**Kick-off: wall-climbing suction cup robot**

Our customer is a start-up that inspects tiled walls in pools, tunnels and stairwells. It needs a robot that walks up the wall on suction cups with the instruments on its back, so that nobody has to build scaffolding. It wants its first two units in users' hands this year, and two a year after that.

What it must do:
- Carry 10 kg. In the first trials this is 1 kg and 2 kg iron weight plates with a 27 mm bore, tied on.
- Hold on wet glazed tile, wherever a cup lands. Grout joints are up to 3 mm wide and 2 mm deep. The wall may be 3 mm out of flat under a 2 m straightedge.
- Climb 12 m within three hours.
- Correct its heading by at least 10 degrees in one step.
- Work inside a square of 1.2 m and stand at most 300 mm off the wall.
- Weigh at most 25 kg without payload, so that two people can place it.

Site and safety:
- The ground station gives isolated 48 V at up to 2,600 W, compressed air at 8 bar and tap water boosted to 6 bar. All lines hang from the robot.
- Spray everywhere, 5 to 35 °C.
- A safety rope stays attached. A fall with a little slack may load it with 1,500 N.
- The stop button on the ground must halt all walking motion without letting the robot drop.

Parts should cost no more than €18,000 a unit, and there is no money for dedicated tooling.

We have a general machine shop with sheet metal, welding and an electronics bench, and the usual outside suppliers for casting, moulding, printing, cutting, grinding, heat treatment and finishing.

**Design reasoning**

## What hangs on the wall

I budget 18 kg for the robot. The pieces add up nearer 21.5 kg, so I calculate with that. With 10 kg of payload, 5.7 kg of hanging lines and 0.9 kg of water the feet carry (21.5 + 10 + 5.7 + 0.9) × 9.81 = 374 N, say 375 N. It all has to go into wet tile as friction, so grip decides the design.

## Sealing over grout

A plain lip cup leaks wherever a joint crosses its rim. Two openings of 3 × 2 mm pass up to 100 L of air a minute at 60 kPa, for each foot. A pump of that size is too heavy to carry six times. A fan tolerates leaks but gives only a few kPa: 5 kPa under a 170 mm cup is 113 N.

Site water offers a third way. A vaned rotor spins a ring of water inside the cup. Pressure rises across the ring from vacuum in the core to atmosphere at the rim, so the joint has no pressure difference to leak through. At 2,250 rpm with 12% slip, a ring from radius 52 to 74 mm holds ½ × 1,000 × 207² × (0.074² − 0.052²) = 59.4 kPa, say 60. Core and ring together pull about 770 N. An 8 L/min diaphragm pump is then enough.

Three feet need a friction of 375 / (3 × 770) = 0.16. While the other three press on with 190 N each, the holding rims need 375 / (3 × 580) = 0.22. The rim is 9 mm of closed-cell foam with a split face, whose cut cells break the water film.

## Two tripods instead of six legs

Six jointed legs would need about 18 drives. Two rigid tripods that take turns need eight: six lifts, one slide and one steering drive. Three feet also seat on a wall that isn't flat, where four would rock.

The feet stand at radius 375 mm. The payload and frames put the centre of mass some 140 mm off the wall, so tipping loads a tripod's single foot with 375 × 140 / 562 = 93 N. With the slide at its long end the cups span 1,015 mm, which leaves room for lead loops inside 1.2 m.

The frames are stacked: the inner at 117 to 133 mm from the wall, the carriage at 162 to 170, the outer at 193 to 209, before the rims are squeezed. Posts stand on the inner tips and hang under the outer ones, so all six lifts are the same and level. This keeps the stack low.

Both frames are milled from 15.88 mm 6061-T6 plate, with five rows of slots in each arm. If a lift pulls before its cup lets go, 375 N × 299 mm acts on 22.5 mm of remaining web: about 120 MPa, under half of yield.

## Lifts, slide and steering

Sealed electric screws for six lifts would strain the cost aim, and the site has air. I buy twin-rod cylinders, bore 20, stroke 30. They push 628 mm² × 0.3 MPa = 190 N and pull 471 mm² × 0.8 MPa = 375 N. A standing foot rests at the end of its stroke with the air on; 190 N exceeds the 93 N of tipping, so the body keeps its distance.

The slide cylinder, bore 25, stroke 100, pulls 330 N and pushes 390 N. The outer half with the whole payload weighs about 21 kg, or 205 N, and is lifted by the pull. The inner half with payload and lines weighs about 27 kg, or 265 N, and is lifted by the push. Four ball bushes run on two 12 mm shafts, in rows 80 mm apart, which is all that the stroke leaves. A foot that lands first loads a bush with an estimated 595 N of its 1,020. One pulled while still gripping gives 1,170 N against a static 1,290, so the controller must confirm that the vacuum has gone.

A crossed roller bearing carries the outer frame. A self-locking 188 N actuator turns it on a lever that is never shorter than 107 mm, so it gives 20 N m, of which I count on 18. Turns are made at the slide's upper end, where the frame centres lie 5 mm apart. The tether's 60 N then act at most 190 mm off the axis: 11.4 N m.

## Inside a foot

Cup and rotor are printed in PA12. Twelve of each a year can't pay for a mould, and printing puts the water and air ducts inside the cup's shell.

Ring and seals should take 0.95 to 1.4 N m. A frameless outrunner rated at 1.6 N m drives the rotor directly; its bell and the rotor share one 8 mm shaft in two 608 bearings. The shaft is stainless 420, hardened and ground where the seal runs. A steel hub takes the drive, so that no plastic lies in the clamp.

Feed water passes round the aluminium bearing housing before it reaches the ring, and carries off the motor's 50 W. Each cup tilts 4 degrees each way in a bent 5052 bracket, between rubber washers.

## Power, water and stopping

Six speed controllers limited to 370 W and a converter that takes 192 W draw at most 2,412 W. A manifold with 1.2 mm jets gives each cup about 1 L/min at 2 bar. At 12 m, height and tube take 2.7 of the 6 bar.

Wires and tubes run openly along the arms, with loops at each moving axis. Each line from the ground has its own gland. The stop button opens two relays that feed the valve coils and the steering bridge. The lead screw then holds the steering and closed-middle valves trap the air in slide and lifts, while rotors, pumps and water keep running.

## Building and repairing it

Each cup is built and tested alone, with spindle, motor, pump and board. On the inner frame go posts, slide cylinder and supports; the carriage is held in place while the shafts are threaded in. Then come manifold, valves and electrics underneath, the steering hub and the outer tripod. The cups are hung after that, and the rope eye, the snap hook with its eye, the payload and the ties follow. To change a cup, I take off the vent valve and two shoulder screws, and unplug its lines.

## Check against the brief

- **10 kg payload:** missed. The full load is there, with six plates of 1 kg on the arms and two of 2 kg on the pivot. The drives have the force, but wet rubber on glazed tile gives perhaps 0.2 to 0.3 against the 0.22 needed at landing. This is the thinnest margin. Vacuum lifting asks for double, so the rims must get a face that tests at 0.44 on wet tile. Which foam and cut give that has to be found by trial.
- **Grout joints:** to be tested, with a joint across the whole cup. Water in it doesn't whirl, so how much runs into the core, and whether rotor and pump cope, must be measured.
- **3 mm out of flat:** to be tested. The lifts have no spare stroke, so the rims must make up the difference. Firm foam of 6 mm would give 2 mm and leave a rim over a hollow 1 mm short. The softer 9 mm gives half, 4.5 mm, and 4.5 - 3 = 1.5 mm is left to press on with, less what the holding rims spring back at 580 N, which the foam's curve must show. The frames also flex, by an estimated 5.5 mm if all three lifts pull fully, and take part of that.
- **12 m in three hours:** to be tested. Filling a 0.3 L ring takes 18 s; at about 60 s a step, 120 steps take two hours.
- **Heading:** met, 12 degrees each way against 10.
- **Size:** met. Under 1.1 m long with its lead loops, under 1 m wide when turned, against 1.2 m; 264 of the allowed 300 mm off the wall without the lines that hang to the ground.
- **Mass:** met at about 21.5 kg against 25, to be confirmed on the scales.
- **Supplies:** not shown for the power. With every controller at its limit the robot takes 2,412 W, and 15 m of line lose some 150 W more: 6 × 370 + 192 + 150 = 2,562 W of 2,600. Warm copper can use up the rest, so the loss must be measured and the limits lowered to suit. Limits of 400 W would make it 2,742 W. The lower limit slows a ring slightly at its heaviest drag. Air and water pressures suffice on paper.
- **Spray and temperature:** to be tested. The boards are varnished and their sockets sealed. The pumps have sealed motors with moulded leads, since open cans and bare terminals would be the weak spot. The steering actuator and the feet's solenoid valves have no protection class yet; sealed ones must be specified.
- **Rope, 1,500 N:** to be tested. The eye sits 58 mm off the post's middle and twists its foot with 87 N m. Two 5 mm dowels, 59 mm apart, bear that without the screws' friction: 87 / 0.059 = 1,475 N from the twist and 750 N from the pull put 113 MPa of shear on one. Dowels of 4 mm, 16 mm apart, would see 490 MPa.
- **Stop:** missed. Only the motion supply is cut, so the grip stays, but the slide then hangs on trapped air, which gives a little and can leak. A spring-closed rod lock must hold it. It lengthens the slide, so its place on the rod, the longer carriage tail and the valve that releases it have to be worked out. The standing lifts need piloted check valves to keep their air. A loss of 48 V does drop the robot on its rope. The rope must therefore run from a self-retracting load arrester, bought with each unit, that keeps it taut and brakes below 1,500 N. It isn't in the model yet and has to be chosen.
- **€18,000:** not costed. Printed cups, plate frames and bought cylinders serve it, and nothing needs a mould or die. The parts list must still be priced.
- **Two units this year:** not shown. Rim trials, rod lock and delivery times need a schedule.

One more trade-off: the lift rods carry the robot's weight as side load, beyond what suits long life. That stays open: each foot bears 375 / 3 = 125 N at the wall, and the lifts need guides rated for it before release.

The model that follows has neither a proven rim face nor the rod lock. One touches the grip and the other the stop, so I hold back its release for both, and for the lifts' guides.

design.py (build123d, millimetres) builds the pieces and their assembly, and ends with product, the parts list, where each made piece names the folder of its shop programs. Its other words: bodies: what moves as one, the first standing still; joins: how the copies of a body hold; joints: a tree, each at 0 in the pose drawn; stops: copies that meet at the end of a range; loops: pins that close a linkage; cables: drawn only; order: each copy with the way it comes from, and how far; show: about six seconds of the product at work; stands: false if it is held, hung or bolted down; mounted: what a wall, door or bench holds; yearly: how many are made in a year; spec: the ratings, loads, sizes and flows of such a product; drives: what moves each axis; tools: tool points with their payload; balances: it walks, flies, swims or balances. Part 1 of 4:

FILE: design.py
"""Six-footed wall climber: two tripods that slide and turn on each other, each foot a water-ring suction cup.

Heights are measured from the wall as it lies once the soft rims have given 3 mm. On a frame, x points to the right and y up the wall;
on an arm or a foot, x points away from the frame's centre.
"""

import math
from functools import cache

from build123d import *


UP, DOWN = (Align.CENTER, Align.CENTER, Align.MIN), (Align.CENTER, Align.CENTER, Align.MAX)
PITCH = {3: 0.5, 4: 0.7, 5: 0.8, 6: 1, 8: 1.25, 9.73: 0.907, 10: 1.25, 12: 1.5, 13.16: 1.337, 16: 1.5, 20: 1.5, 22: 1.5}
CORE = {3: 2.5, 4: 3.3, 5: 4.2, 6: 5, 8: 6.8, 9.73: 8.8, 12: 10.5, 13.16: 11.8, 16: 14.5, 20: 18.5}  # tap drills
CLEAR = {3: 3.4, 4: 4.5, 5: 5.5, 6: 6.6, 22: 22.3}  # ISO 273, and the hole for the slide cylinder's nose
SINK = {4: (8, 4.4), 6: (11, 6.5)}  # counterbores for ISO 4762: diameter, depth
COUNTERSINK = {3: 6.72}  # ISO 10642
G18, G14 = 9.73, 13.16  # G1/8 and G1/4, ISO 228
EDGE, LEAD_IN = 0.5, 0.3  # chamfers on pilots, and at the mouths of seats


def polar(radius, angle):
    return radius * math.cos(math.radians(angle)), radius * math.sin(math.radians(angle))


def turned(point, angle):
    c, s = polar(1, angle)
    return point[0] * c - point[1] * s, point[0] * s + point[1] * c


def mirrored(x, y):
    return [(sx * x, sy * y) for sx in (-1, 1) for sy in (-1, 1)]


# Axes
DROP = 95  # the inner frame's centre lies so much higher, with the slide at its lower end
FOOT_R = 375
INNER_ARMS, OUTER_ARMS = (90, 210, 330), (30, 150, 270)
STEP, LIFT, STEER, TILT = 100, 30, 12, 4  # ranges

# Frames
PLATE = 15.88
INNER_TOP, OUTER_LOW = 130, 190
INNER_LOW, OUTER_TOP = INNER_TOP - PLATE, OUTER_LOW + PLATE
ARM_W, ARM_L, TIP_R, CROTCH_R, HUB_FILLET = 70, 363, 2, 90, 10
SLOT_W, SLOT_ROW, SLOT_L, SLOT_GAP, SLOT_FROM, SLOT_TO, SLOT_KEEP = 9.5, 13, 58, 6, 71, 324, 8
INNER_SLOT_FROM, OUTER_SLOT_FROM = 104, 42
HUB_W, HUB_LOW, HUB_SHOULDER, HUB_NECK = 164, -160, 88, 145
HUB_POCKET_DEPTH, POCKET_R = 13, 6
HUB_WINDOWS = [(x, *window) for x in (-46, 46) for window in ((34, 40, 64), (-50, 40, 44))]  # x, y, width, length; two ribs tie the lower arms together
HUB_WINDOWS += [(-49, -120, 34, 38), (49, -120, 34, 38), (0, 18, 32, 32), (0, -50, 32, 44), (5, -133, 40, 18)]
HUB_POCKETS = [(0, 83, 62, 30)]  # in the wall side
COIL_RELIEF_R, COIL_RELIEF_D, COIL_RELIEF_DEPTH = 286, 34, 4  # in each inner arm's wall side: the water coil of a lifted, tilted cup rises into it

# Posts and lifts
POST_T, POST_L, POST_CORNER = 20, 70, 6
POST_R = ARM_L - POST_T / 2
POST_SCREW_Y, POST_DOWEL_Y, POST_DOWEL_D, DOWEL_D, DOWEL_L = 20, 29.5, 5, 4, 16  # the post's dowels bear the rope's twist
POST_TAP, DOWEL_DEPTH, SLIDE_DOWEL_DEPTH = 18, 7, 5
POST_POCKET, POST_POCKET_Y, POST_POCKET_Z, POST_POCKET_DEPTH = (15, 40), 13.5, 45, 17  # one on each side of a rib
ANCHOR_Z, ANCHOR_D = 36, 8
LIFT_LOW, LIFT_T, LIFT_W, LIFT_L = 125, 24, 66, 82
LIFT_BORE, LIFT_ROD, LIFT_ROD_Y, LIFT_GUIDE, LIFT_PISTON = 20, 10, 15, 34, 12
POST_HOLES, LIFT_PORT_H = [(-28, 12), (28, 12), (0, 30), (0, 58)], (149, 190)  # y, and the distance from the arm
TOOL_T, TOOL_SCREW_Y = 8, 27
REED, REED_H = (4, 4, 22), (154, 180)  # down, and up

# Foot bracket
BRACKET_T, BEND_R = 4.76, 6
BRACKET_W, BRACKET_TOP, BRACKET_LOW, ACCESS_D = 22, 86, 26, 6
PIVOT_H, PIVOT_D, PIVOT_L, PIVOT_THREAD, PIVOT_HOLE = 35, 6, 8, 5, 6.2
TILT_WASHER_D, TILT_WASHER_T = 16, 4  # the pivot screw's head squeezes it by a fifth
VENT_SCREW_X, VENT_SCREW_H = 5.5, 71

# Cup and rotor
CUP_D, CROWN, SHOULDER_R = 170, 42, 20
OUTER_Z = FOOT_R + CUP_D / 2  # the outer frame's centre above the floor
CHAMBER_D, CEILING, CHAMBER_R = 152, 34, 11
RIM_D, RIM_T, RIM_TOP = 168, 9, 6  # closed-cell rubber foam (ASTM D1056 2A3): the full grip, 0.19 MPa, squeezes it by half; the cut cells of its split face break the water film on the wall
PAD_H = 44  # seat for the housing
LEG_OUT = CUP_D / 2 + PIVOT_L
LEG_IN = LEG_OUT - BRACKET_T
STOP_TOP, STOP_RIB, STOP_WEB = 58, 7, 5
STOP_X = (BRACKET_W / 2 + (STOP_TOP - PIVOT_H) * math.sin(math.radians(TILT))) / math.cos(math.radians(TILT))
HOUSING_INSERT, PIVOT_INSERT = (5, 6), (6, 10)  # heat-set inserts M4 and M5: hole, length
PORT_INSERT, BOND_GAP = (12, 8), 0.2  # G1/8 inserts, sealed in with epoxy
MEMBRANE, MEMBRANE_R, MEMBRANE_ROOM = (19, 0.4), 32, (13, 2)  # both air ports open in the ring's dry core, each behind a membrane
VACUUM_ANGLE, SENSE_ANGLE, AIR_DUCT, AIR_DUCT_H = 72, 165, 3, 38
VACUUM_PORT, VACUUM_TOP, VACUUM_BOSS_D = polar(50, VACUUM_ANGLE), 50, 20
WATER_PORT, WATER_SEAT_H, WATER_BOSS_D, WATER_BOSS_LOW, WATER_DUCT, WATER_DUCT_H = (-93, 0), 32, 36, 14, 4, 20
JACKET_D, JACKET_LOW, JACKET_H, JACKET_BOSS_D, JACKET_BOSS_LOW = 38, 34, 38, 43, 29  # the feed water passes round the bearing housing and cools the motor
WATER_MOUTH, WATER_BEND_R, HOUSING_PLAY = (62, 0), 15.5, 0.4  # from there it enters the ring
CUP_PORTS, PORT_DEPTH = [(*VACUUM_PORT, VACUUM_TOP), (*WATER_PORT, WATER_SEAT_H)], 14
SENSE_PORT, SENSE_TOP, SENSE_BOSS_D, SENSE_INSERT = polar(47, SENSE_ANGLE), 48, 12, (6, 6)  # an M5 insert for the sensor's fitting
MEMBRANES = [polar(MEMBRANE_R, angle) for angle in (82, 150)]
ORING_CORD, ORING_SEAT_W, ORING_SEAT_DEPTH = 3, 3.9, 2.3  # one over the water jacket, one under it
ROTOR_D, ROTOR_TOP, ROTOR_WALL, ROTOR_R, DISC_LOW = 148, 32, 2, 9, 23
VANES, VANE_LOW, SKIRT_LOW, DISH_D, AIR_HOLE_D, AIR_HOLE_R = 12, RIM_TOP, 8, 52, 8, 34
ROTOR_HUB_D, ROTOR_HUB_LOW, ROTOR_HUB_TOP, ROTOR_HUB_PLAY = 16, 9, 17.5, 0.2
ROTOR_WASHER = (4.3, 12, 1.6)  # DIN 7349
DRIVER_D, DRIVER_T, DRIVER_BORE_L, DRIVER_SLOT_TOP, DRIVER_PLAY = 36, 3, 4, 14, 0.05  # the rotor's steel hub
DRIVER_SCREWS, DRIVER_INSERT = [polar(13, 90 + 120 * i) for i in range(3)], (4, 5)  # heat-set inserts M3: hole, length
DISH_FLOOR = ROTOR_HUB_TOP - DRIVER_T

# Spindle: one shaft in two bearings carries the rotor and the bell of a frameless motor
FLANGE_D, FLANGE_W, FLANGE_TOP, HOUSING_LOW, HOUSING_TOP, SPIGOT_D, NECK_D = 78, 50, 51, 18.5, 66, 30, 30
HOUSING_SCREWS = mirrored(19, 28)
SHAFT_D, BEARING_D, BEARING_W, BEARING_LOW = 8, 22, 7, 29  # bearing 608; the shaft is ground to k5
SPACER_D, SPACER_BORE, SPACER_L = 12, 8.2, 19
BEARING_TOP = BEARING_LOW + 2 * BEARING_W + SPACER_L
TRACK_D, SEAL_D, SEAL_W, SEAL_LOW, LIP_D = 12, 19, 5, 22, 14  # shaft seal 12 x 19 x 5
TRACK_LEAD_IN = (0.9, 3.3)  # 15 degrees, DIN 3760: the flats pass the lip without touching it
BORE_GROOVE = (23, 1.1)  # DIN 472 22 x 1
SHAFT_SHORT, SHAFT_FLATS, SHAFT_TAP = 1, 6, 10.5  # each end stops short of its washer, which clamps a metal hub
BELL_FLATS_LOW, BELL_SEAT, BELL_LOW, BELL_TOP, BELL_T, MOTOR_D = 67, 72, 55, 76.5, 2.5, 70
SHAFT_LOW, SHAFT_TOP = ROTOR_HUB_LOW + SHAFT_SHORT, BELL_SEAT - SHAFT_SHORT
STATOR_D, STATOR_STACK, END_TURN, STATOR_LOW, STATOR_HUB_D, AIR_GAP = 62, 15, 3, 52, 42, 0.3
STATOR_PIN, STATOR_PIN_AT = (3, 8), (0, 18)

# What rides on a foot
PUMP_LOW, PUMP_W, PUMP_H, PUMP_FROM, PUMP_TO = 47, 34, 24, -18, 46
PUMP_MOTOR_D, PUMP_MOTOR_L, PUMP_PORT_X, PUMP_PORT_Y, BARB_L = 36, 45, 8, 41, 9
BELL_CLEAR = 4  # from the spinning bell to the pump's motor
PUMP_X = MOTOR_D / 2 + BELL_CLEAR + PUMP_MOTOR_D / 2
PUMP_TIES, PUMP_PEGS = (22, 32), (-8, 12)
SADDLE_W, SADDLE_FROM, SADDLE_TO, TUNNEL_H = 24, -14, 39, 2.2
VENT_W, VENT_T, VENT_LOW, VENT_COIL, VENT_TOP, VENT_BARBS = 22, 20, 10, 42, 76, (17, 33)
WATER_VALVE_D, WATER_COIL_LOW, WATER_COIL_D, WATER_COIL_H, WATER_INLET_H = 62, 33, 28, 12, 20
BOARD_T, BOARD_R, COVER_WALL, COVER_GAP, WELL_D, BOSS_D, PILOT_D = 1.6, 2, 1.5, 0.5, 6.2, 7.5, 2.3
FOOT_BOARD, FOOT_BOARD_H, FOOT_BOARD_HOLES = (62, 34), 48, [(-27, 5), (27, 5)]
FOOT_BOARD_AT = Rot(0, 0, 29) * Pos(0, -62)
FOOT_COVER_H, FOOT_ROW_Y = 15, -11
SOCKET = {2: (9.2, 8.1), 3: (9.5, 10.1), 4: (9.5, 12.1), 6: (13.9, 10.9), 8: (13.6, 12.9)}  # room for a sealed JST JWPF socket, by its pins
FOOT_SOCKETS = {"esc": (-24.5, 3), "bus": (-12, 4), "reed": (-0.5, 2), "loads": (12, 6)}  # x along the row, pins: no plug fits another's socket
FOOT_SOCKET_TURN, SOCKET_H, SENSOR_X, SENSOR_HOLE = {2: 90, 3: 90, 4: 90, 6: 0}, 17, 25, 4.4
ESC, ESC_H, ESC_HOLE_X = (36, 24, 10), 46, 22
ESC_AT = Rot(0, 0, -40) * Pos(0, -58)
SPLICE = (17, 20, 14)
SPLICE_AT = [Pos(side * 10.5, 6.5, FOOT_COVER_H) * Rot(0, 0, side * 90) for side in (-1, 1)]

# Slide
SLIDE_H, GUIDE_H, GUIDE_X, GUIDE_D = 144, 145, 58, 12
SUPPORT_Y, SUPPORT_W, SUPPORT_T, SUPPORT_FOOT, SUPPORT_BOSS, SUPPORT_H = (-153, 81), 45, 14, 6, 22, 25
SUPPORT_SCREW_X, SUPPORT_DOWEL_X = 18, 7.5
GUIDE_L = SUPPORT_Y[1] - SUPPORT_Y[0] + SUPPORT_T
SUPPORTS = [(x, y) for x in (-GUIDE_X, GUIDE_X) for y in SUPPORT_Y]
BUSH, BUSH_W, BUSH_L, BUSH_T, BUSH_WING, BUSH_AXIS, BUSH_HOLES = (22, 32), 42, 36, 28, 24.5, 15, mirrored(15.25, 13)
BUSH_ROWS = (-31, 49)  # as far apart as the step leaves room for
BUSHES = [(x, y) for x in (-GUIDE_X, GUIDE_X) for y in BUSH_ROWS]
BUSH_SEAT, BUSH_SEAT_DEPTH = (50, 50), 1  # open to the outside; the block lies against its inner shoulder
BUSH_SEATS = [(x + math.copysign(BUSH_SEAT[0] - BUSH_W, x) / 2, y, *BUSH_SEAT) for x, y in BUSHES]
BUSH_SCREWS = [(x + dx, y + dy) for x, y in BUSHES for dx, dy in BUSH_HOLES]
NOSE_Y, NOSE_D, NOSE_L, CAP_D, CAP_L, BARREL_D, SLIDE_BORE, SLIDE_ROD = -103, 22, 22, 28, 17, 26.5, 25, 10  # ISO 6432 nose and rod
NOSE_NUT = (28, 3.5)
SLIDE_L, ROD_OUT, ROD_THREAD = STEP + 64, 28, 22
SLIDE_PORTS = (CAP_L / 2, SLIDE_L - CAP_L / 2)  # behind the nose's shoulder
SLIDE_REEDS, PORT_WINDOW = (28, SLIDE_L - 28), (40, 20)
MOUNT_W, MOUNT_T, MOUNT_H, MOUNT_SCREW_X, MOUNT_DOWEL_X, MOUNT_TAP = 60, 16, 28, 22, 13, 18
MOUNT_Y = NOSE_Y - MOUNT_T / 2
ROD_BRACKET_Y, ROD_BRACKET_T, ROD_BRACKET_H, ROD_BRACKET_LEFT, ROD_BRACKET_TAP = -147, 10, 27, -12, 12
TAIL_FROM, TAIL_TO, TAIL_SCREWS, THIN_NUT = 9, 32, (15, 26), 5
ROD_HOLE, ROD_SLEEVE = 13.5, (10.2, 12.5, ROD_BRACKET_T + 0.3)  # the rod's nuts clamp a sleeve that floats in the bracket: bore, outside, length

# Carriage and steering
CARRIAGE_LOW, CARRIAGE_T, CARRIAGE_R, CARRIAGE_SHOULDER = GUIDE_H + BUSH_AXIS - BUSH_SEAT_DEPTH, 7.94, 80, BUSH_ROWS[1] + BUSH_L / 2
CARRIAGE_TOP = CARRIAGE_LOW + CARRIAGE_T
TONGUE_PIN, TONGUE_R = (-62, 286), 11
TONGUE_HOLES, TONGUE_WINDOW = [(-33, 194, 18), (-22, 152, 26)], (-10, 104, 54, 36, 12)
TONGUE_POCKETS, TONGUE_POCKET_DEPTH = [(-58, 144, 26, 132), (0, 67, 62, 26), (-57, 238, 22, 44), (34, 96, 24, 30)], 5  # in the wall side
RING_LOW, RING_D, RING_BORE, RING_W, RING_TRACK, RING_RELIEF = 166, 95, 35, 15, 66, 6  # crossed roller bearing
RING_SCREWS, HUB_SCREWS = ([polar(pcd / 2, 45 * i) for i in range(8)] for pcd in (83, 45))
PIVOT_SEAT_D, PIVOT_SPIGOT_L, PIVOT_PLAY, PLATE_BORE = 34, 5, 0.03, 27
HUB_D, HUB_T = RING_TRACK - RING_RELIEF, OUTER_LOW - RING_LOW - RING_W
PIVOT_CAP_D, PIVOT_CAP_T, TIE_HOLE_D, TIE_HOLE_ANGLE = 64, 10, 5, 112.5
LEVER_PIN = turned((115, -13), OUTER_ARMS[0])
ACTUATOR_H = (CARRIAGE_TOP + OUTER_LOW) / 2
ACTUATOR_L = math.dist(TONGUE_PIN, LEVER_PIN)
ACTUATOR_D, ACTUATOR_ROD, ACTUATOR_STROKE, ACTUATOR_OUT, EYE_D, EYE_T, EYE_BORE = 20, 9, 50, 52, 15, 8, 8  # its stroke ends before the feet meet
ACTUATOR_NOSE = ACTUATOR_L - ACTUATOR_OUT - 12
SLEEVE_COLLAR, SLEEVE_COLLAR_L, SLEEVE_L, SLEEVE_PLAY, SLEEVE_BORE = 12, 7.4, 8.3, 0.05, 5.3

# Under the inner frame
TERMINALS = [((-50, 45), ("lower left", "upper left", "bottom", "slide")), ((50, 45), ("top", "upper right", "lower right"))]  # centre, and what each valve works
TERMINAL_L, TERMINAL_H, TERMINAL_SCREW_Y, TERMINAL_PORT_X, VALVE, VALVE_PITCH, VALVE_PORT_Y = 120, 12, 54, 11, (10, 92, 20), 10.5, 7
AIR_TUBE, PUSH_IN_H, PUSH_IN_DEPTH = 6, 4, 14  # the terminals' supply ports
WATER_AT, WATER_BLOCK, WATER_SCREWS = (-24, -140), (112, 30, 24), [(0, 10.5), (-17, -10.5)]
GALLERY_D, GALLERY_H, GALLERY_DEPTH, WATER_TAP, PORT_TAP, OUTLET_PITCH = CORE[G18], 10, 105, 10, 5.5, 13
INLET_X, GALLERY_PLUG_L, ELBOW_H, FEED_BEND_R = -36, 8, 40, 50  # a long elbow takes the feed tube after one bend of five diameters
JET_D = 1.2  # meters 1 L/min to a cup at 2 bar
WATER_OUTLETS = [(OUTLET_PITCH * i - 17, 0) for i in range(6)]
FUSES_AT, FUSES, FUSE_SCREW_Y, FUSE_PITCH = (49, -58), (52, 64, 22), 37, 8
CONVERTER_AT, CONVERTER, CONVERTER_SCREW_Y = (-49, -58), (38, 62, 22), 37
EAR_T = 3
TETHER_T, TETHER_FROM, TETHER_TO, TETHER_SCREWS = 4.76, (66, -189), (154, -112), [(74, -122), (74, -138)]
GLANDS = {"plus": (97, -127, 16), "minus": (122, -130, 16), "signal": (96, -152, 12), "air": (142, -146, 12), "water": (128, -171, 20)}

# Controller, under the top arm
BOX_R, MAIN_BOARD, MAIN_BOARD_HOLES, BOX_SCREW_X = 166, (114, 62), mirrored(52, 26), 32
BOX_FLOOR, MAIN_BOARD_H, MAIN_COVER_H, MAIN_ROW_Y = 2.5, 10, 16, 23.5
BOX_WALL, GASKET_T, GASKET_GAP, DRAIN_D = 2.5, 1.5, 1, 2
MAIN_BUS = [13 * (i - 3) for i in range(7)]  # x of seven like sockets, for the feet and the valve terminals
MAIN_SOCKETS = {"tether": (-19, 8), "valves": (-2, 2), "actuator": (18, 6), "reeds": (36, 3)}  # x, pins
POWER_AT, POWER_THREAD, POWER_FLANGE, POWER_NUT = (-39, -22), 12, (16, 3), (14, 2.5)  # the 24 V inlet, M12 x 1 T-coded, IEC 61076-2-111
POWER_SEAT, POWER_TOP, POWER_SCREWED, POWER_BORE = MAIN_COVER_H - COVER_WALL, 28.5, 7.5, (10, 9)
POWER_PINS, POWER_PIN_D, POWER_PIN_HOLE = mirrored(2.05, 2.05), 1.5, 1.7
POWER_PLUG_H, POWER_PLUG_D, POWER_PLUG_ARM, POWER_PLUG_TURN = 46, 13, 27, 180

# Test load
WEIGHT_R, SMALL_WEIGHT, LARGE_WEIGHT, WEIGHT_EDGE = 253, (122, 19), (152, 22), 4

# The lines run under each arm's -y edge, two deep and three wide
HARNESS_Y, LANE, HARNESS_TIE_R, LOOP_TIE_R = -30.5, 4.5, 312, 184


# ---------------------------------------------------------------- Features that several pieces share


def half_section(points):
    """A closed outline of (radius, height), to revolve about z."""
    with BuildSketch(Plane.XZ) as section:
        Polygon(*points, align=None)
    return section.sketch


def bore(d, depth):
    Cylinder(d / 2, depth, align=DOWN, mode=Mode.SUBTRACT)


def seat(d, depth, lead_in=LEAD_IN):
    """A bore that takes another piece."""
    bore(d, depth)
    Cone(d / 2, d / 2 + lead_in, lead_in, align=DOWN, mode=Mode.SUBTRACT)


def drilled_depth(d, depth):
    """How far the tap drill goes for a blind thread."""
    return depth + math.ceil(2.5 * PITCH[d])


def tapped(d, depth):
    bore(d, depth)
    bore(CORE[d], drilled_depth(d, depth))


def counterbored(d, depth):
    bore(CLEAR[d], depth)
    bore(*SINK[d])


def facing(point, normal):
    """A place on a face: holes made there go in against the normal."""
    return Plane(point, z_dir=normal).location


def shifted(centre, points):
    return [(centre[0] + x, centre[1] + y) for x, y in points]


def on_arms(angles, points):
    return [turned(point, angle) for angle in angles for point in points]


def arm_slots(angles, start, holes):
    """Five staggered rows in each arm, as (end, end); a slot stops short of any hole in its way."""
    slots, pitch = [], SLOT_L + SLOT_GAP
    for angle in angles:
        for row in range(-2, 3):
            y, spans = row * SLOT_ROW, []
            for i in range(5):
                near = SLOT_FROM + pitch * (i - row % 2 / 2)
                spans.append((max(near, start), min(near + SLOT_L, SLOT_TO)))
            for x0, y0 in (turned(hole, -angle) for hole in holes):
                if abs(y0 - y) < SLOT_W:
                    spans = [part for a, b in spans for part in ((a, min(b, x0 - SLOT_KEEP)), (max(a, x0 + SLOT_KEEP), b))]
            slots += [(turned((a + SLOT_W / 2, y), angle), turned((b - SLOT_W / 2, y), angle)) for a, b in spans if b - a > 2 * SLOT_W]
    return slots


def slot_pattern(slots):
    with BuildSketch() as pattern:
        for a, b in slots:
            SlotCenterPoint(((a[0] + b[0]) / 2, (a[1] + b[1]) / 2), b, SLOT_W)
    return pattern.sketch


def flange_outline():
    with BuildSketch() as outline:
        Circle(FLANGE_D / 2)
        Rectangle(FLANGE_W, FLANGE_D + 1, mode=Mode.INTERSECT)
    return outline.sketch


# ---------------------------------------------------------------- Frames

TIP_SCREWS, TIP_DOWELS = ([(POST_R, -y), (POST_R, y)] for y in (POST_SCREW_Y, POST_DOWEL_Y))
BOX_SCREWS = [(0, BOX_R - BOX_SCREW_X), (0, BOX_R + BOX_SCREW_X)]
MOUNT_SCREWS = [(-MOUNT_SCREW_X, MOUNT_Y), (MOUNT_SCREW_X, MOUNT_Y)]
SUPPORT_SCREWS = [(x + side * SUPPORT_SCREW_X, y) for x, y in SUPPORTS for side in (-1, 1)]
SLIDE_DOWELS = [(x + side * SUPPORT_DOWEL_X, y) for x, y in SUPPORTS for side in (-1, 1)] + [(-MOUNT_DOWEL_X, MOUNT_Y), (MOUNT_DOWEL_X, MOUNT_Y)]
TERMINAL_SCREWS = [(x, y + side * TERMINAL_SCREW_Y) for (x, y), _ in TERMINALS for side in (-1, 1)]
FUSE_SCREWS, CONVERTER_SCREWS = (shifted(centre, [(0, -y), (0, y)]) for centre, y in ((FUSES_AT, FUSE_SCREW_Y), (CONVERTER_AT, CONVERTER_SCREW_Y)))
INNER_M4 = BOX_SCREWS + TERMINAL_SCREWS + FUSE_SCREWS + CONVERTER_SCREWS + shifted(WATER_AT, [(-x, y) for x, y in WATER_SCREWS])
INNER_M5 = SUPPORT_SCREWS + TETHER_SCREWS
INNER_SLOTS = arm_slots(INNER_ARMS, INNER_SLOT_FROM, INNER_M4)
OUTER_SLOTS = arm_slots(OUTER_ARMS, OUTER_SLOT_FROM, [LEVER_PIN])
COIL_RELIEFS = on_arms(INNER_ARMS, [(COIL_RELIEF_R, 0)])
PORT_WINDOWS = [(0, NOSE_Y + y) for y in SLIDE_PORTS]  # for the slide cylinder's fittings and leads


def inner_outline():
    with BuildSketch() as outline:
        with PolarLocations(ARM_L / 2, 3, INNER_ARMS[0]):
            Rectangle(ARM_L, ARM_W)
        right = [(HUB_W / 2, HUB_LOW), (HUB_W / 2, HUB_SHOULDER), (ARM_W / 2, HUB_NECK)]
        Polygon(*right, *[(-x, y) for x, y in reversed(right)], align=None)
        fillet([v for v in outline.vertices() if HUB_LOW + 1 < v.Y and v.center().length < ARM_L / 2], HUB_FILLET)
        fillet([v for v in outline.vertices() if abs(v.Y - HUB_LOW) < 0.01 or v.center().length > ARM_L], TIP_R)
    return outline.sketch


def outer_outline():
    with BuildSketch() as outline:
        with PolarLocations(ARM_L / 2, 3, OUTER_ARMS[0]):
            Rectangle(ARM_L, ARM_W)
        fillet([v for v in outline.vertices() if v.center().length < ARM_W], CROTCH_R)
        fillet([v for v in outline.vertices() if v.center().length > ARM_L], TIP_R)
    return outline.sketch


@cache
def make_inner_frame():
    """Its wall side lies on z = 0."""
    with BuildPart() as frame:
        extrude(inner_outline(), PLATE)
        extrude(slot_pattern(INNER_SLOTS), PLATE, dir=(0, 0, 1), mode=Mode.SUBTRACT)
        for outlines, depth in ((HUB_POCKETS, HUB_POCKET_DEPTH), (HUB_WINDOWS + [(x, y, *PORT_WINDOW) for x, y in PORT_WINDOWS], PLATE)):
            with BuildSketch():
                for x, y, width, length in outlines:
                    with Locations((x, y)):
                        RectangleRounded(width, length, POCKET_R)
            extrude(amount=depth, mode=Mode.SUBTRACT)
        with Locations(*[facing(point, (0, 0, -1)) for point in COIL_RELIEFS]):
            bore(COIL_RELIEF_D, COIL_RELIEF_DEPTH)
        with Locations(*[facing(point, (0, 0, -1)) for point in on_arms(INNER_ARMS, TIP_SCREWS) + MOUNT_SCREWS]):
            counterbored(6, PLATE)
        for d, points in ((POST_DOWEL_D, on_arms(INNER_ARMS, TIP_DOWELS)), (DOWEL_D, SLIDE_DOWELS), (4, INNER_M4), (5, INNER_M5)):
            with Locations(*points):
                Hole(d / 2, PLATE)
    return frame.part


@cache
def make_outer_frame():
    with BuildPart() as frame:
        extrude(outer_outline(), PLATE)
        extrude(slot_pattern(OUTER_SLOTS), PLATE, dir=(0, 0, 1), mode=Mode.SUBTRACT)
        with Locations(*[(x, y, PLATE) for x, y in on_arms(OUTER_ARMS, TIP_SCREWS)]):
            counterbored(6, PLATE)
        for d, points in ((POST_DOWEL_D, on_arms(OUTER_ARMS, TIP_DOWELS)), (CLEAR[4], HUB_SCREWS), (CLEAR[5], [LEVER_PIN])):
            with Locations(*points):
                Hole(d / 2, PLATE)
        with Locations((0, 0, PLATE)):
            seat(PIVOT_SEAT_D, PLATE)
    return frame.part


@cache
def make_post():
    """Stands on the arm's tip at z = 0; the lift cylinder lies on its +x face."""
    with BuildPart() as post:
        Box(POST_T, ARM_W, POST_L, align=UP)
        fillet(post.edges().filter_by(Axis.X).group_by(Axis.Z)[-1], POST_CORNER)
        with BuildSketch(Plane.YZ.offset(-POST_T / 2)):
            with Locations((-POST_POCKET_Y, POST_POCKET_Z), (POST_POCKET_Y, POST_POCKET_Z)):
                RectangleRounded(*POST_POCKET, POCKET_R)
        extrude(amount=POST_POCKET_DEPTH, mode=Mode.SUBTRACT)
        with Locations(*[facing((-POST_T / 2, y, z), (-1, 0, 0)) for y, z in POST_HOLES]):
            counterbored(4, POST_T)
        with Locations(*[facing((0, y, 0), (0, 0, -1)) for _, y in TIP_SCREWS]):
            tapped(6, POST_TAP)
        with Locations(*[facing((0, y, 0), (0, 0, -1)) for _, y in TIP_DOWELS]):
            seat(POST_DOWEL_D, DOWEL_DEPTH + 1)
    return post.part


@cache
def make_anchor_post():
    """The top post also takes two eyes: at -y for the safety rope, at +y for the snap hook."""
    with BuildPart() as post:
        add(make_post())
        with Locations(*[facing((0, side * ARM_W / 2, ANCHOR_Z), (0, side, 0)) for side in (-1, 1)]):
            bore(ANCHOR_D, ARM_W / 2 - POST_POCKET_Y)
    return post.part


# ---------------------------------------------------------------- Slide and steering


def carriage_outline():
    tail_end, ear_end = ROD_BRACKET_Y - ROD_BRACKET_T / 2 - 2, BUSH_ROWS[0] - BUSH_L / 2 - 1
    with BuildSketch() as outline:
        with BuildLine():
            tip = CenterArc(TONGUE_PIN, TONGUE_R, 30, 150)
            Polyline(tip @ 1, (-CARRIAGE_R, CARRIAGE_SHOULDER), (-CARRIAGE_R, 0))
            CenterArc((0, 0), CARRIAGE_R, 180, 180)
            Polyline((CARRIAGE_R, 0), (CARRIAGE_R, CARRIAGE_SHOULDER), tip @ 0)
        make_face()
        Rectangle(2 * CARRIAGE_R, -ear_end, align=(Align.CENTER, Align.MAX))  # reaches over the lower bushes
        with Locations((TAIL_FROM, tail_end)):  # the tail that the slide cylinder pulls
            Rectangle(TAIL_TO - TAIL_FROM, -tail_end, align=Align.MIN)
        fillet([v for v in outline.vertices() if v.Y < -1 and v.center().length > CARRIAGE_R + 1], TIP_R)
        fillet([v for v in outline.vertices() if v.Y < -1 and abs(v.center().length - CARRIAGE_R) < 0.01], HUB_FILLET)
    return outline.sketch


@cache
def make_carriage_plate():
    with BuildPart() as plate:
        extrude(carriage_outline(), CARRIAGE_T, dir=(0, 0, 1))
        with BuildSketch():
            Circle((RING_TRACK + RING_RELIEF) / 2)  # only the bearing's outer ring touches
            for x, y, d in TONGUE_HOLES:
                with Locations((x, y)):
                    Circle(d / 2)
            with Locations(TONGUE_WINDOW[:2]):
                RectangleRounded(*TONGUE_WINDOW[2:])
        extrude(amount=CARRIAGE_T, mode=Mode.SUBTRACT)
        for outlines, depth in ((TONGUE_POCKETS, TONGUE_POCKET_DEPTH), (BUSH_SEATS, BUSH_SEAT_DEPTH)):
            with BuildSketch():
                for x, y, width, length in outlines:
                    with Locations((x, y)):
                        RectangleRounded(width, length, POCKET_R)
            extrude(amount=depth, mode=Mode.SUBTRACT)
        with Locations((0, 0, CARRIAGE_T)):
            seat(RING_D, CARRIAGE_TOP - RING_LOW)
        for d, points in ((4, RING_SCREWS + BUSH_SCREWS), (5, [TONGUE_PIN]), (CLEAR[5], [(x, ROD_BRACKET_Y) for x in TAIL_SCREWS])):
            with Locations(*points):
                Hole(d / 2, CARRIAGE_T)
    return plate.part


def support_outline():
    """Seen along the shaft."""
    with BuildSketch() as outline:
        Rectangle(SUPPORT_W, SUPPORT_FOOT, align=(Align.CENTER, Align.MIN))
        Rectangle(SUPPORT_BOSS, SUPPORT_H, align=(Align.CENTER, Align.MIN))
        chamfer(outline.vertices().group_by(Axis.Y)[-1], 3)
        fillet([v for v in outline.vertices().group_by(Axis.Y)[1] if abs(v.X) < SUPPORT_W / 2 - 1], 2.5)
    return outline.sketch


@cache
def make_shaft_support():
    with BuildPart() as support:
        extrude(Plane.XZ * support_outline(), SUPPORT_T / 2, both=True)
        with Locations(*[facing((0, side * SUPPORT_T / 2, GUIDE_H - INNER_TOP), (0, side, 0)) for side in (-1, 1)]):
            seat(GUIDE_D, SUPPORT_T)
        with Locations((-SUPPORT_SCREW_X, 0), (SUPPORT_SCREW_X, 0)):
            Hole(CLEAR[5] / 2, SUPPORT_FOOT)
        with Locations(facing((SUPPORT_BOSS / 2, 0, GUIDE_H - INNER_TOP), (1, 0, 0))):
            bore(4, SUPPORT_BOSS / 2)  # set screw
        with Locations(*[facing((x, 0, 0), (0, 0, -1)) for x in (-SUPPORT_DOWEL_X, SUPPORT_DOWEL_X)]):
            seat(DOWEL_D, SLIDE_DOWEL_DEPTH + 1)
    return support.part


@cache
def make_cylinder_mount():
    with BuildPart() as mount:
        Box(MOUNT_W, MOUNT_T, MOUNT_H, align=UP)
        chamfer(mount.edges().filter_by(Axis.Y).group_by(Axis.Z)[-1], 3)
        with Locations(*[facing((0, side * MOUNT_T / 2, SLIDE_H - INNER_TOP), (0, side, 0)) for side in (-1, 1)]):
            seat(CLEAR[NOSE_D], MOUNT_T)
        with Locations(*[facing((x, 0, 0), (0, 0, -1)) for x, _ in MOUNT_SCREWS]):
            tapped(6, MOUNT_TAP)
        with Locations(*[facing((x, 0, 0), (0, 0, -1)) for x in (-MOUNT_DOWEL_X, MOUNT_DOWEL_X)]):
            seat(DOWEL_D, SLIDE_DOWEL_DEPTH + 1)
    return mount.part


@cache
def make_rod_bracket():
    """Hangs under the carriage's tail from z = 0."""
    with BuildPart() as bracket:
        with Locations((ROD_BRACKET_LEFT, 0)):
            Box(TAIL_TO - ROD_BRACKET_LEFT, ROD_BRACKET_T, ROD_BRACKET_H, align=(Align.MIN, Align.CENTER, Align.MAX))
        chamfer(bracket.edges().filter_by(Axis.Y).group_by(Axis.Z)[0], 3)
        with Locations(facing((0, 0, SLIDE_H - CARRIAGE_LOW), (0, 1, 0))):
            Hole(ROD_HOLE / 2, ROD_BRACKET_T)
        with Locations(*[(x, 0) for x in TAIL_SCREWS]):
            tapped(5, ROD_BRACKET_TAP)
    return bracket.part


@cache
def make_rod_sleeve():
    """Longer than the bracket is thick, so that the piston rod finds its own line"""
    inside, outside, length = ROD_SLEEVE
    with BuildPart() as sleeve:
        Cylinder(outside / 2, length, align=UP)
        Hole(inside / 2, length)
    return sleeve.part


def spigot(d, shoulder, end):
    """(radius, height) of a pilot, from its shoulder to its chamfered end."""
    r = (d - PIVOT_PLAY) / 2
    return [(r, shoulder), (r, end - math.copysign(EDGE, end - shoulder)), (r - EDGE, end)]


HUB_LOWER, HUB_UPPER = spigot(RING_BORE, 0, -PIVOT_SPIGOT_L), spigot(PIVOT_SEAT_D, HUB_T, HUB_T + PIVOT_SPIGOT_L)
CAP_SPIGOT = spigot(PIVOT_SEAT_D, 0, -PIVOT_SPIGOT_L)


@cache
def make_pivot_hub():
    """Centres the outer frame on the bearing's inner ring"""
    with BuildPart() as hub:
        revolve(half_section([(0, -PIVOT_SPIGOT_L), *HUB_LOWER[::-1], (HUB_D / 2, 0), (HUB_D / 2, HUB_T), *HUB_UPPER, (0, HUB_T + PIVOT_SPIGOT_L)]), Axis.Z)
        Hole(PLATE_BORE / 2, 2 * HUB_T)
        with Locations(*HUB_SCREWS):
            Hole(CLEAR[4] / 2, HUB_T)
    return hub.part


@cache
def make_pivot_cap():
    """Spreads the pivot's screws over the outer frame; the large weights lie on it."""
    with BuildPart() as cap:
        rim = [(PIVOT_CAP_D / 2, 0), (PIVOT_CAP_D / 2, PIVOT_CAP_T - EDGE), (PIVOT_CAP_D / 2 - EDGE, PIVOT_CAP_T)]
        revolve(half_section([(0, -PIVOT_SPIGOT_L), *CAP_SPIGOT[::-1], *rim, (0, PIVOT_CAP_T)]), Axis.Z)
        Hole(PLATE_BORE / 2, PIVOT_CAP_T)
        with Locations(*[(x, y, PIVOT_CAP_T) for x, y in HUB_SCREWS]):
            counterbored(4, PIVOT_CAP_T)
        with Locations(facing((0, 0, PIVOT_CAP_T / 2), (*polar(1, TIE_HOLE_ANGLE), 0))):
            Hole(TIE_HOLE_D / 2, PIVOT_CAP_D)
    return cap.part


SLEEVE_R, SLEEVE_TOP = (EYE_BORE - SLEEVE_PLAY) / 2, SLEEVE_COLLAR_L + SLEEVE_L
SLEEVE_OUTSIDE = [(SLEEVE_R - 0.3, SLEEVE_TOP), (SLEEVE_R, SLEEVE_TOP - 0.3), (SLEEVE_R, SLEEVE_COLLAR_L), (SLEEVE_COLLAR / 2, SLEEVE_COLLAR_L), (SLEEVE_COLLAR / 2, 0)]


@cache
def make_actuator_sleeve():
    """An eye of the steering actuator turns on it."""
    with BuildPart() as sleeve:
        revolve(half_section([(SLEEVE_BORE / 2, 0), *SLEEVE_OUTSIDE[::-1], (SLEEVE_BORE / 2, SLEEVE_TOP)]), Axis.Z)
    return sleeve.part


# ---------------------------------------------------------------- Foot; cup, rotor, housing and shaft have the wall at z = 0

FOOT_BOARD_BOSSES = [tuple((FOOT_BOARD_AT * Pos(x, y)).position)[:2] for x, y in FOOT_BOARD_HOLES]
ESC_BOSSES = [tuple((ESC_AT * Pos(x, 0)).position)[:2] for x in (-ESC_HOLE_X, ESC_HOLE_X)]


@cache
def make_foot_bracket():
    """Its top lies on z = 0. The cup props its legs apart, so that the lift's full pull bends it with about 105 MPa."""
    with BuildPart() as bracket:
        Box(BRACKET_W, 2 * LEG_OUT, BRACKET_TOP - BRACKET_LOW, align=DOWN)
        fillet(bracket.edges().filter_by(Axis.X).group_by(Axis.Z)[-1], BEND_R + BRACKET_T)
        fillet(bracket.edges().filter_by(Axis.Y).group_by(Axis.Z)[0], TIP_R)
        with BuildSketch(Plane.YZ):
            with Locations((0, -BRACKET_T - BRACKET_TOP / 2)):
                RectangleRounded(2 * LEG_IN, BRACKET_TOP, BEND_R)
        extrude(amount=BRACKET_W, both=True, mode=Mode.SUBTRACT)
        with Locations((0, -TOOL_SCREW_Y), (0, TOOL_SCREW_Y)):
            bore(CLEAR[4], BRACKET_T)
        with Locations(FOOT_BOARD_BOSSES[0]):
            bore(ACCESS_D, BRACKET_T)  # a driver reaches the foot board's screw through it
        with Locations(facing((0, 0, PIVOT_H - BRACKET_TOP), (0, 1, 0))):
            Hole(PIVOT_HOLE / 2, LEG_OUT)
        with Locations(*[facing((x, LEG_OUT, VENT_SCREW_H - BRACKET_TOP), (0, 1, 0)) for x in (-VENT_SCREW_X, VENT_SCREW_X)]):
            bore(3, BRACKET_T)
    return bracket.part


@cache
def make_cup():
    with BuildPart() as cup:
        with Locations((0, 0, RIM_TOP)):
            Cylinder(CUP_D / 2, CROWN - RIM_TOP, align=UP)
        fillet(cup.edges().group_by(Axis.Z)[-1], SHOULDER_R)
        extrude(Plane.XY.offset(CROWN) * flange_outline(), PAD_H - CROWN)
        for point, top, d in ((VACUUM_PORT, VACUUM_TOP, VACUUM_BOSS_D), (SENSE_PORT, SENSE_TOP, SENSE_BOSS_D)):
            with Locations((*point, top)):
                Cylinder(d / 2, top - CEILING, align=DOWN)
        with BuildSketch(Plane.XY.offset(WATER_BOSS_LOW)):  # the lug for the water valve
            SlotCenterPoint((-CUP_D / 2, 0), WATER_PORT, WATER_BOSS_D)
        extrude(amount=WATER_SEAT_H - WATER_BOSS_LOW)
        for points, top in ((FOOT_BOARD_BOSSES, FOOT_BOARD_H), (ESC_BOSSES, ESC_H)):
            with Locations(*[(x, y, top) for x, y in points]):
                Cylinder(BOSS_D / 2, top - CEILING, align=DOWN)
                bore(PILOT_D, 9)
        with BuildSketch(Plane.XY.offset(CEILING)):  # the pump's saddle
            with Locations((PUMP_X, (SADDLE_FROM + SADDLE_TO) / 2)):
                RectangleRounded(SADDLE_W, SADDLE_TO - SADDLE_FROM, 2)
        extrude(amount=PUMP_LOW - CEILING)
        with Locations(*[(PUMP_X, y, PUMP_LOW) for y in PUMP_PEGS]):
            Cylinder(1.9, 3, align=UP)
        with Locations(*[(PUMP_X, y, CROWN) for y in PUMP_TIES]):
            Box(SADDLE_W + 1, 4.5, TUNNEL_H, align=UP, mode=Mode.SUBTRACT)
        with Locations((0, CUP_D / 2 - STOP_WEB / 2, STOP_TOP)):  # the bracket's leg rocks between two ribs
            Box(2 * (STOP_X + STOP_RIB), STOP_WEB, STOP_TOP - CEILING + 6, align=DOWN)
        with Locations(*[(side * (STOP_X + STOP_RIB / 2), CUP_D / 2, STOP_TOP) for side in (-1, 1)]):
            Box(STOP_RIB, PIVOT_L - 1, 10, align=(Align.CENTER, Align.MIN, Align.MAX))
        with Locations(*[facing((0, side * CUP_D / 2, PIVOT_H), (0, side, 0)) for side in (-1, 1)]):
            Cylinder(TILT_WASHER_D / 2, SHOULDER_R + 2, align=DOWN)
            bore(PIVOT_INSERT[0], PIVOT_INSERT[1] + 1)
        with BuildSketch(Plane.XZ) as chamber:
            Rectangle(CHAMBER_D / 2, CEILING, align=Align.MIN)
            fillet(chamber.vertices().group_by(Axis.X)[-1].sort_by(Axis.Y)[-1], CHAMBER_R)
        revolve(axis=Axis.Z, mode=Mode.SUBTRACT)
        with Locations((0, 0, JACKET_BOSS_LOW)):
            Cylinder(JACKET_BOSS_D / 2, CEILING - JACKET_BOSS_LOW, align=UP)
        with Locations((0, 0, PAD_H)):
            bore(SPIGOT_D + HOUSING_PLAY, PAD_H)
            bore(JACKET_D + HOUSING_PLAY, PAD_H - JACKET_LOW + ORING_SEAT_DEPTH)
            seat(JACKET_D + 2 * ORING_SEAT_W, ORING_SEAT_DEPTH)
            with Locations(*HOUSING_SCREWS):
                bore(HOUSING_INSERT[0], HOUSING_INSERT[1] + 1)
        with Locations(*CUP_PORTS):
            seat(PORT_INSERT[0] + 2 * BOND_GAP, PORT_INSERT[1], EDGE)
            bore(CORE[G18], PORT_DEPTH)
        with Locations((*SENSE_PORT, SENSE_TOP)):
            bore(SENSE_INSERT[0], SENSE_INSERT[1] + 1)
            bore(CORE[5], SENSE_TOP - AIR_DUCT_H + AIR_DUCT / 2 + EDGE)
        for port, mouth in zip((VACUUM_PORT, SENSE_PORT), MEMBRANES):  # a duct in the ceiling joins each port to its membrane
            with Locations(facing((*mouth, CEILING), (0, 0, -1))):
                bore(*MEMBRANE_ROOM)
                bore(AIR_DUCT + 2, AIR_DUCT_H + AIR_DUCT / 2 + EDGE - CEILING)
            with Locations(facing((*port, AIR_DUCT_H), Vector(port) - Vector(mouth))):
                bore(AIR_DUCT, math.dist(port, mouth))
        side, knee_r = SHOULDER_R - CUP_D / 2 - WATER_BEND_R, JACKET_H - WATER_BEND_R - WATER_DUCT_H
        with BuildLine(Plane.XZ) as duct:  # the water runs inside the shell from its valve to the jacket, and on from the far side to the ring
            Line((WATER_PORT[0], WATER_DUCT_H), (side - knee_r, WATER_DUCT_H))
            CenterArc((side - knee_r, WATER_DUCT_H + knee_r), knee_r, -90, 90)
            CenterArc((side + WATER_BEND_R, WATER_DUCT_H + knee_r), WATER_BEND_R, 180, -90)
            Line((side + WATER_BEND_R, JACKET_H), (WATER_MOUTH[0], JACKET_H))
        with BuildSketch(Plane((*WATER_PORT, WATER_DUCT_H), z_dir=(1, 0, 0))):
            Circle(WATER_DUCT / 2)
        sweep(path=duct.wire(), mode=Mode.SUBTRACT)
        with Locations(facing((*WATER_MOUTH, CEILING), (0, 0, -1))):
            bore(WATER_DUCT + 2, JACKET_H + WATER_DUCT / 2 + EDGE - CEILING)
    return cup.part


@cache
def make_soft_rim():
    with BuildPart() as rim:
        Cylinder(RIM_D / 2, RIM_T, align=UP)
        Hole(CHAMBER_D / 2, RIM_T)
    return rim.part


@cache
def make_tilt_washer():
    with BuildPart() as washer:
        Cylinder(TILT_WASHER_D / 2, TILT_WASHER_T, align=UP)
        Hole(PIVOT_HOLE / 2, TILT_WASHER_T)
    return washer.part


@cache
def make_rotor():
    """A dished disc with vanes on both sides, so that the water behind it whirls too and leaves the core dry.
    Its smooth skirt keeps the ring off the cup's side, which saves a quarter of the drag"""
    outside, inside = ROTOR_D / 2 + 1, ROTOR_D / 2 - ROTOR_WALL
    with BuildPart() as rotor:
        with Locations((0, 0, VANE_LOW)):
            Cylinder(ROTOR_D / 2, ROTOR_TOP - VANE_LOW, align=UP)
        fillet(rotor.edges().group_by(Axis.Z)[-1], ROTOR_R)
        for low, top, radius in ((VANE_LOW, SKIRT_LOW, outside), (SKIRT_LOW, DISC_LOW, inside), (DISC_LOW + ROTOR_WALL, ROTOR_TOP, outside)):
            with BuildSketch(Plane.XY.offset(low)):  # the cells between the vanes
                Circle(radius)
                Circle(DISH_D / 2, mode=Mode.SUBTRACT)
                with PolarLocations(ROTOR_D / 2, VANES):
                    Rectangle(ROTOR_D - DISH_D + 2, ROTOR_WALL, mode=Mode.SUBTRACT)
            extrude(amount=top - low, mode=Mode.SUBTRACT)
        with Locations((0, 0, ROTOR_TOP)):
            bore(DISH_D - 2 * ROTOR_WALL, ROTOR_TOP - DISH_FLOOR)
            with PolarLocations(AIR_HOLE_R, VANES // 2, 180 / VANES):
                bore(AIR_HOLE_D, ROTOR_TOP - DISC_LOW)
        with Locations((0, 0, ROTOR_HUB_LOW)):
            bore(DISH_D - 2 * ROTOR_WALL, ROTOR_HUB_LOW)  # room for the screw's head
        with Locations((0, 0, DISH_FLOOR)):
            seat(ROTOR_HUB_D + ROTOR_HUB_PLAY, DISH_FLOOR)
            with Locations(*DRIVER_SCREWS):
                bore(DRIVER_INSERT[0], DISH_FLOOR)
    return rotor.part


DRIVER_OUTSIDE = [(ROTOR_HUB_D / 2 - EDGE, ROTOR_HUB_LOW), (ROTOR_HUB_D / 2, ROTOR_HUB_LOW + EDGE), (ROTOR_HUB_D / 2, DISH_FLOOR), (DRIVER_D / 2, DISH_FLOOR)]


@cache
def make_rotor_driver():
    """The rotor's hub. The shaft's screw clamps it, steel on steel, against the collar; its bore centres it and its slot takes the flats.
    Its flange bears on three inserts in the rotor, so that no plastic lies in either clamp"""
    with BuildPart() as driver:
        revolve(half_section([(0, ROTOR_HUB_LOW), *DRIVER_OUTSIDE, (DRIVER_D / 2, ROTOR_HUB_TOP), (0, ROTOR_HUB_TOP)]), Axis.Z)
        with Locations((0, 0, DRIVER_SLOT_TOP)):
            Box(DRIVER_D, SHAFT_FLATS + DRIVER_PLAY, DRIVER_SLOT_TOP, align=DOWN, mode=Mode.SUBTRACT)
        with Locations((0, 0, ROTOR_HUB_TOP)):
            seat(SHAFT_D, DRIVER_BORE_L)
            with Locations(*DRIVER_SCREWS):
                CounterSinkHole(CLEAR[3] / 2, COUNTERSINK[3] / 2, DRIVER_T, 90)
    return driver.part


HOUSING_SPIGOT = [
    (SPIGOT_D / 2 - 1, HOUSING_LOW), (SPIGOT_D / 2, HOUSING_LOW + 1), (SPIGOT_D / 2, JACKET_LOW),
    (JACKET_D / 2 - EDGE, JACKET_LOW), (JACKET_D / 2, JACKET_LOW + EDGE), (JACKET_D / 2, PAD_H),
]
JACKET_GROOVE = (JACKET_H - WATER_DUCT / 2, JACKET_H + WATER_DUCT / 2)
HOUSING_NECK = [(NECK_D / 2 - EDGE, HOUSING_TOP), (NECK_D / 2, HOUSING_TOP - EDGE), (NECK_D / 2, FLANGE_TOP)]
HOUSING_INSIDE = [
    (BEARING_D / 2 + EDGE, HOUSING_TOP), (BEARING_D / 2, HOUSING_TOP - EDGE), (BEARING_D / 2, BEARING_LOW),
    (SEAL_D / 2 + EDGE, BEARING_LOW), (SEAL_D / 2, BEARING_LOW - 1.5), (SEAL_D / 2, SEAL_LOW), (LIP_D / 2, SEAL_LOW), (LIP_D / 2, HOUSING_LOW),
]

@cache
def make_bearing_housing():
    """Its neck centres the stator on the bearings, and leads the motor's heat to the groove in which the feed water runs"""
    with BuildPart() as housing:
        revolve(half_section([*HOUSING_SPIGOT, (FLANGE_D / 2, PAD_H), (FLANGE_D / 2, FLANGE_TOP), *HOUSING_NECK[::-1], *HOUSING_INSIDE]), Axis.Z)
        Box(FLANGE_W, 2 * FLANGE_D, 3 * HOUSING_TOP, mode=Mode.INTERSECT)
        with BuildSketch(Plane.XY.offset(JACKET_GROOVE[0])):
            Circle(JACKET_D / 2)
            Circle(SPIGOT_D / 2, mode=Mode.SUBTRACT)
        extrude(amount=WATER_DUCT, mode=Mode.SUBTRACT)
        with Locations((0, 0, BEARING_TOP + BORE_GROOVE[1])):
            bore(*BORE_GROOVE)
        with Locations(*[(x, y, FLANGE_TOP) for x, y in HOUSING_SCREWS]):
            counterbored(4, FLANGE_TOP - PAD_H)
        with Locations((*STATOR_PIN_AT, FLANGE_TOP)):
            bore(STATOR_PIN[0], STATOR_PIN[1] / 2)
    return housing.part


SHAFT_ROTOR_END = [
    *spigot(SHAFT_D, ROTOR_HUB_TOP, SHAFT_LOW)[::-1],
    (TRACK_D / 2 - TRACK_LEAD_IN[0], ROTOR_HUB_TOP), (TRACK_D / 2, ROTOR_HUB_TOP + TRACK_LEAD_IN[1]), (TRACK_D / 2, BEARING_LOW),
]
SHAFT_MOTOR_END = [(SHAFT_D / 2 - EDGE, SHAFT_TOP), (SHAFT_D / 2, SHAFT_TOP - 1.5), (SHAFT_D / 2, BEARING_LOW)]


@cache
def make_rotor_shaft():
    """The seal runs on the hardened collar; the bearings are pressed on from the motor's end, and stop against it."""
    with BuildPart() as shaft:
        revolve(half_section([(0, SHAFT_LOW), *SHAFT_ROTOR_END, *SHAFT_MOTOR_END[::-1], (0, SHAFT_TOP)]), Axis.Z)
        for shoulder, end, outward in ((DRIVER_SLOT_TOP, SHAFT_LOW, -1), (BELL_FLATS_LOW, SHAFT_TOP, 1)):
            with Locations(*[facing((0, side * SHAFT_FLATS, shoulder), (0, 0, outward)) for side in (-1, 1)]):
                Box(SHAFT_D, SHAFT_FLATS, SHAFT_D, align=UP, mode=Mode.SUBTRACT)
            with Locations(facing((0, 0, end), (0, 0, outward))):
                tapped(4, SHAFT_TAP)
    return shaft.part


@cache
def make_bearing_spacer():
    with BuildPart() as spacer:
        Cylinder(SPACER_D / 2, SPACER_L, align=UP)
        Hole(SPACER_BORE / 2, SPACER_L)
    return spacer.part


# ---------------------------------------------------------------- Boards and their covers


def board(size, holes):
    with BuildPart() as bare:
        with BuildSketch():
            RectangleRounded(*size, BOARD_R)
            with Locations(*holes):
                Circle(1.6, mode=Mode.SUBTRACT)
        extrude(amount=BOARD_T)
    return bare.part


def around(size, margin):
    with BuildSketch() as outline:
        RectangleRounded(size[0] + 2 * margin, size[1] + 2 * margin, BOARD_R + margin)
    return outline.sketch


def cover(size, height, wall, holes, sockets):
    """Lies over a board whose underside is z = 0. The board's screws sit in its wells; each socket stands through a window
    of its own, which a bead of silicone closes, and takes its plug outside."""
    with BuildPart() as lid:
        extrude(around(size, COVER_GAP + wall), height)
        fillet(lid.edges().group_by(Axis.Z)[-1], 2)
        extrude(around(size, COVER_GAP), height - COVER_WALL, mode=Mode.SUBTRACT)
        with Locations(*[(x, y, height) for x, y in holes]):
            Cylinder(WELL_D / 2 + 1.1, height - BOARD_T, align=DOWN)
            bore(WELL_D, height - BOARD_T - COVER_WALL)
            bore(CLEAR[3], height)
        with BuildSketch(Plane.XY.offset(height)):
            for x, y, pins, turn in sockets:
                with Locations((x, y)):
                    RectangleRounded(*SOCKET[pins], 1, rotation=turn)
        extrude(amount=-COVER_WALL, mode=Mode.SUBTRACT)
    return lid.part


@cache
def make_foot_board():
    return board(FOOT_BOARD, FOOT_BOARD_HOLES)


@cache
def make_foot_cover():
    """Keeps the spray off; the gap round the varnished board drains it."""
    with BuildPart() as lid:
        add(cover(FOOT_BOARD, FOOT_COVER_H, COVER_WALL, FOOT_BOARD_HOLES, [(x, FOOT_ROW_Y, pins, FOOT_SOCKET_TURN[pins]) for x, pins in FOOT_SOCKETS.values()]))
        with Locations((SENSOR_X, FOOT_ROW_Y, FOOT_COVER_H)):
            bore(SENSOR_HOLE, COVER_WALL)
    return lid.part


@cache
def make_main_board():
    with BuildPart() as bare:
        add(board(MAIN_BOARD, MAIN_BOARD_HOLES))
        with Locations(*shifted(POWER_AT, POWER_PINS)):
            Hole(POWER_PIN_HOLE / 2, BOARD_T)
    return bare.part


@cache
def make_controller_lid():
    sockets = [(x, MAIN_ROW_Y, 4, 0) for x in MAIN_BUS] + [(x, -MAIN_ROW_Y, pins, 0) for x, pins in MAIN_SOCKETS.values()]
    with BuildPart() as lid:
        add(cover(MAIN_BOARD, MAIN_COVER_H, BOX_WALL, MAIN_BOARD_HOLES, sockets))
        with Locations((*POWER_AT, MAIN_COVER_H)):
            seat(POWER_THREAD + 0.3, COVER_WALL)  # the inlet's nut draws its flange and seal against the underside
    return lid.part


@cache
def make_controller_box():
    with BuildPart() as box:
        extrude(around(MAIN_BOARD, COVER_GAP + BOX_WALL), MAIN_BOARD_H - GASKET_GAP)
        extrude(Plane.XY.offset(BOX_FLOOR) * around(MAIN_BOARD, COVER_GAP), MAIN_BOARD_H, mode=Mode.SUBTRACT)
        with Locations(*[(x, y, MAIN_BOARD_H) for x, y in MAIN_BOARD_HOLES]):
            Cylinder(BOSS_D / 2, MAIN_BOARD_H, align=DOWN)
            bore(PILOT_D, MAIN_BOARD_H - 2)
        with Locations((-BOX_SCREW_X, 0), (BOX_SCREW_X, 0)):
            Hole(CLEAR[4] / 2, BOX_FLOOR)
        with Locations(facing((-MAIN_BOARD[0] / 2 - COVER_GAP - BOX_WALL, 0, BOX_FLOOR + DRAIN_D / 2 + EDGE), (-1, 0, 0))):
            bore(DRAIN_D, BOX_WALL)  # in the end that looks down
    return box.part


@cache
def make_controller_gasket():
    """Closed-cell foam on the box's rim; the lid squeezes it by a third"""
    with BuildPart() as gasket:
        extrude(around(MAIN_BOARD, COVER_GAP + BOX_WALL), GASKET_T)
        extrude(around(MAIN_BOARD, COVER_GAP), GASKET_T, mode=Mode.SUBTRACT)
    return gasket.part


# ---------------------------------------------------------------- Air, water and tether


@cache
def make_water_manifold():
    """One gallery, plugged at -x, from the inlet to six outlets; a jet under each gives every cup the same share"""
    length, _, height = WATER_BLOCK
    with BuildPart() as manifold:
        Box(*WATER_BLOCK, align=UP)
        with Locations(facing((-length / 2, 0, GALLERY_H), (-1, 0, 0))):
            tapped(G18, WATER_TAP)
            bore(GALLERY_D, GALLERY_DEPTH)
        with Locations((INLET_X, 0, height)):
            tapped(G14, WATER_TAP)
        with Locations(*[(x, y, height) for x, y in WATER_OUTLETS]):
            tapped(5, PORT_TAP)
            bore(JET_D, height - GALLERY_H)
        with Locations(*WATER_SCREWS):
            Hole(CLEAR[4] / 2, height)
    return manifold.part


def tether_outline():
    with BuildSketch() as outline:
        with Locations(TETHER_FROM):
            RectangleRounded(TETHER_TO[0] - TETHER_FROM[0], TETHER_TO[1] - TETHER_FROM[1], POCKET_R, align=Align.MIN)
    return outline.sketch


@cache
def make_tether_plate():
    """Its glands grip the lines from the ground"""
    with BuildPart() as plate:
        extrude(tether_outline(), TETHER_T)
        with Locations(*TETHER_SCREWS):
            Hole(CLEAR[5] / 2, TETHER_T)
        for x, y, d in GLANDS.values():
            with Locations((x, y)):
                Hole(d / 2, TETHER_T)
    return plate.part


# ---------------------------------------------------------------- Standard parts

KEY = {3: 2.5, 4: 3, 5: 4, 6: 5}
SOCKET_HEAD = {3: 5.5, 4: 7, 5: 8.5, 6: 10}


def hexagon(across_flats, z=0):
    with BuildSketch(Plane.XY.offset(z)) as outline:
        RegularPolygon(across_flats / 2, 6, major_radius=False)
    return outline.sketch


def shank(d, length):
    return [(0, -length), (d * 0.39, -length), (d / 2, d * 0.11 - length)]


@cache
def make_socket_screw(d, length):
    """ISO 4762"""
    r = SOCKET_HEAD[d] / 2
    with BuildPart() as screw:
        revolve(half_section([*shank(d, length), (d / 2, 0), (r, 0), (r, 0.9 * d), (r - 0.1 * d, d), (0, d)]), Axis.Z)
        extrude(hexagon(KEY[d], d), -0.55 * d, mode=Mode.SUBTRACT)
    return screw.part
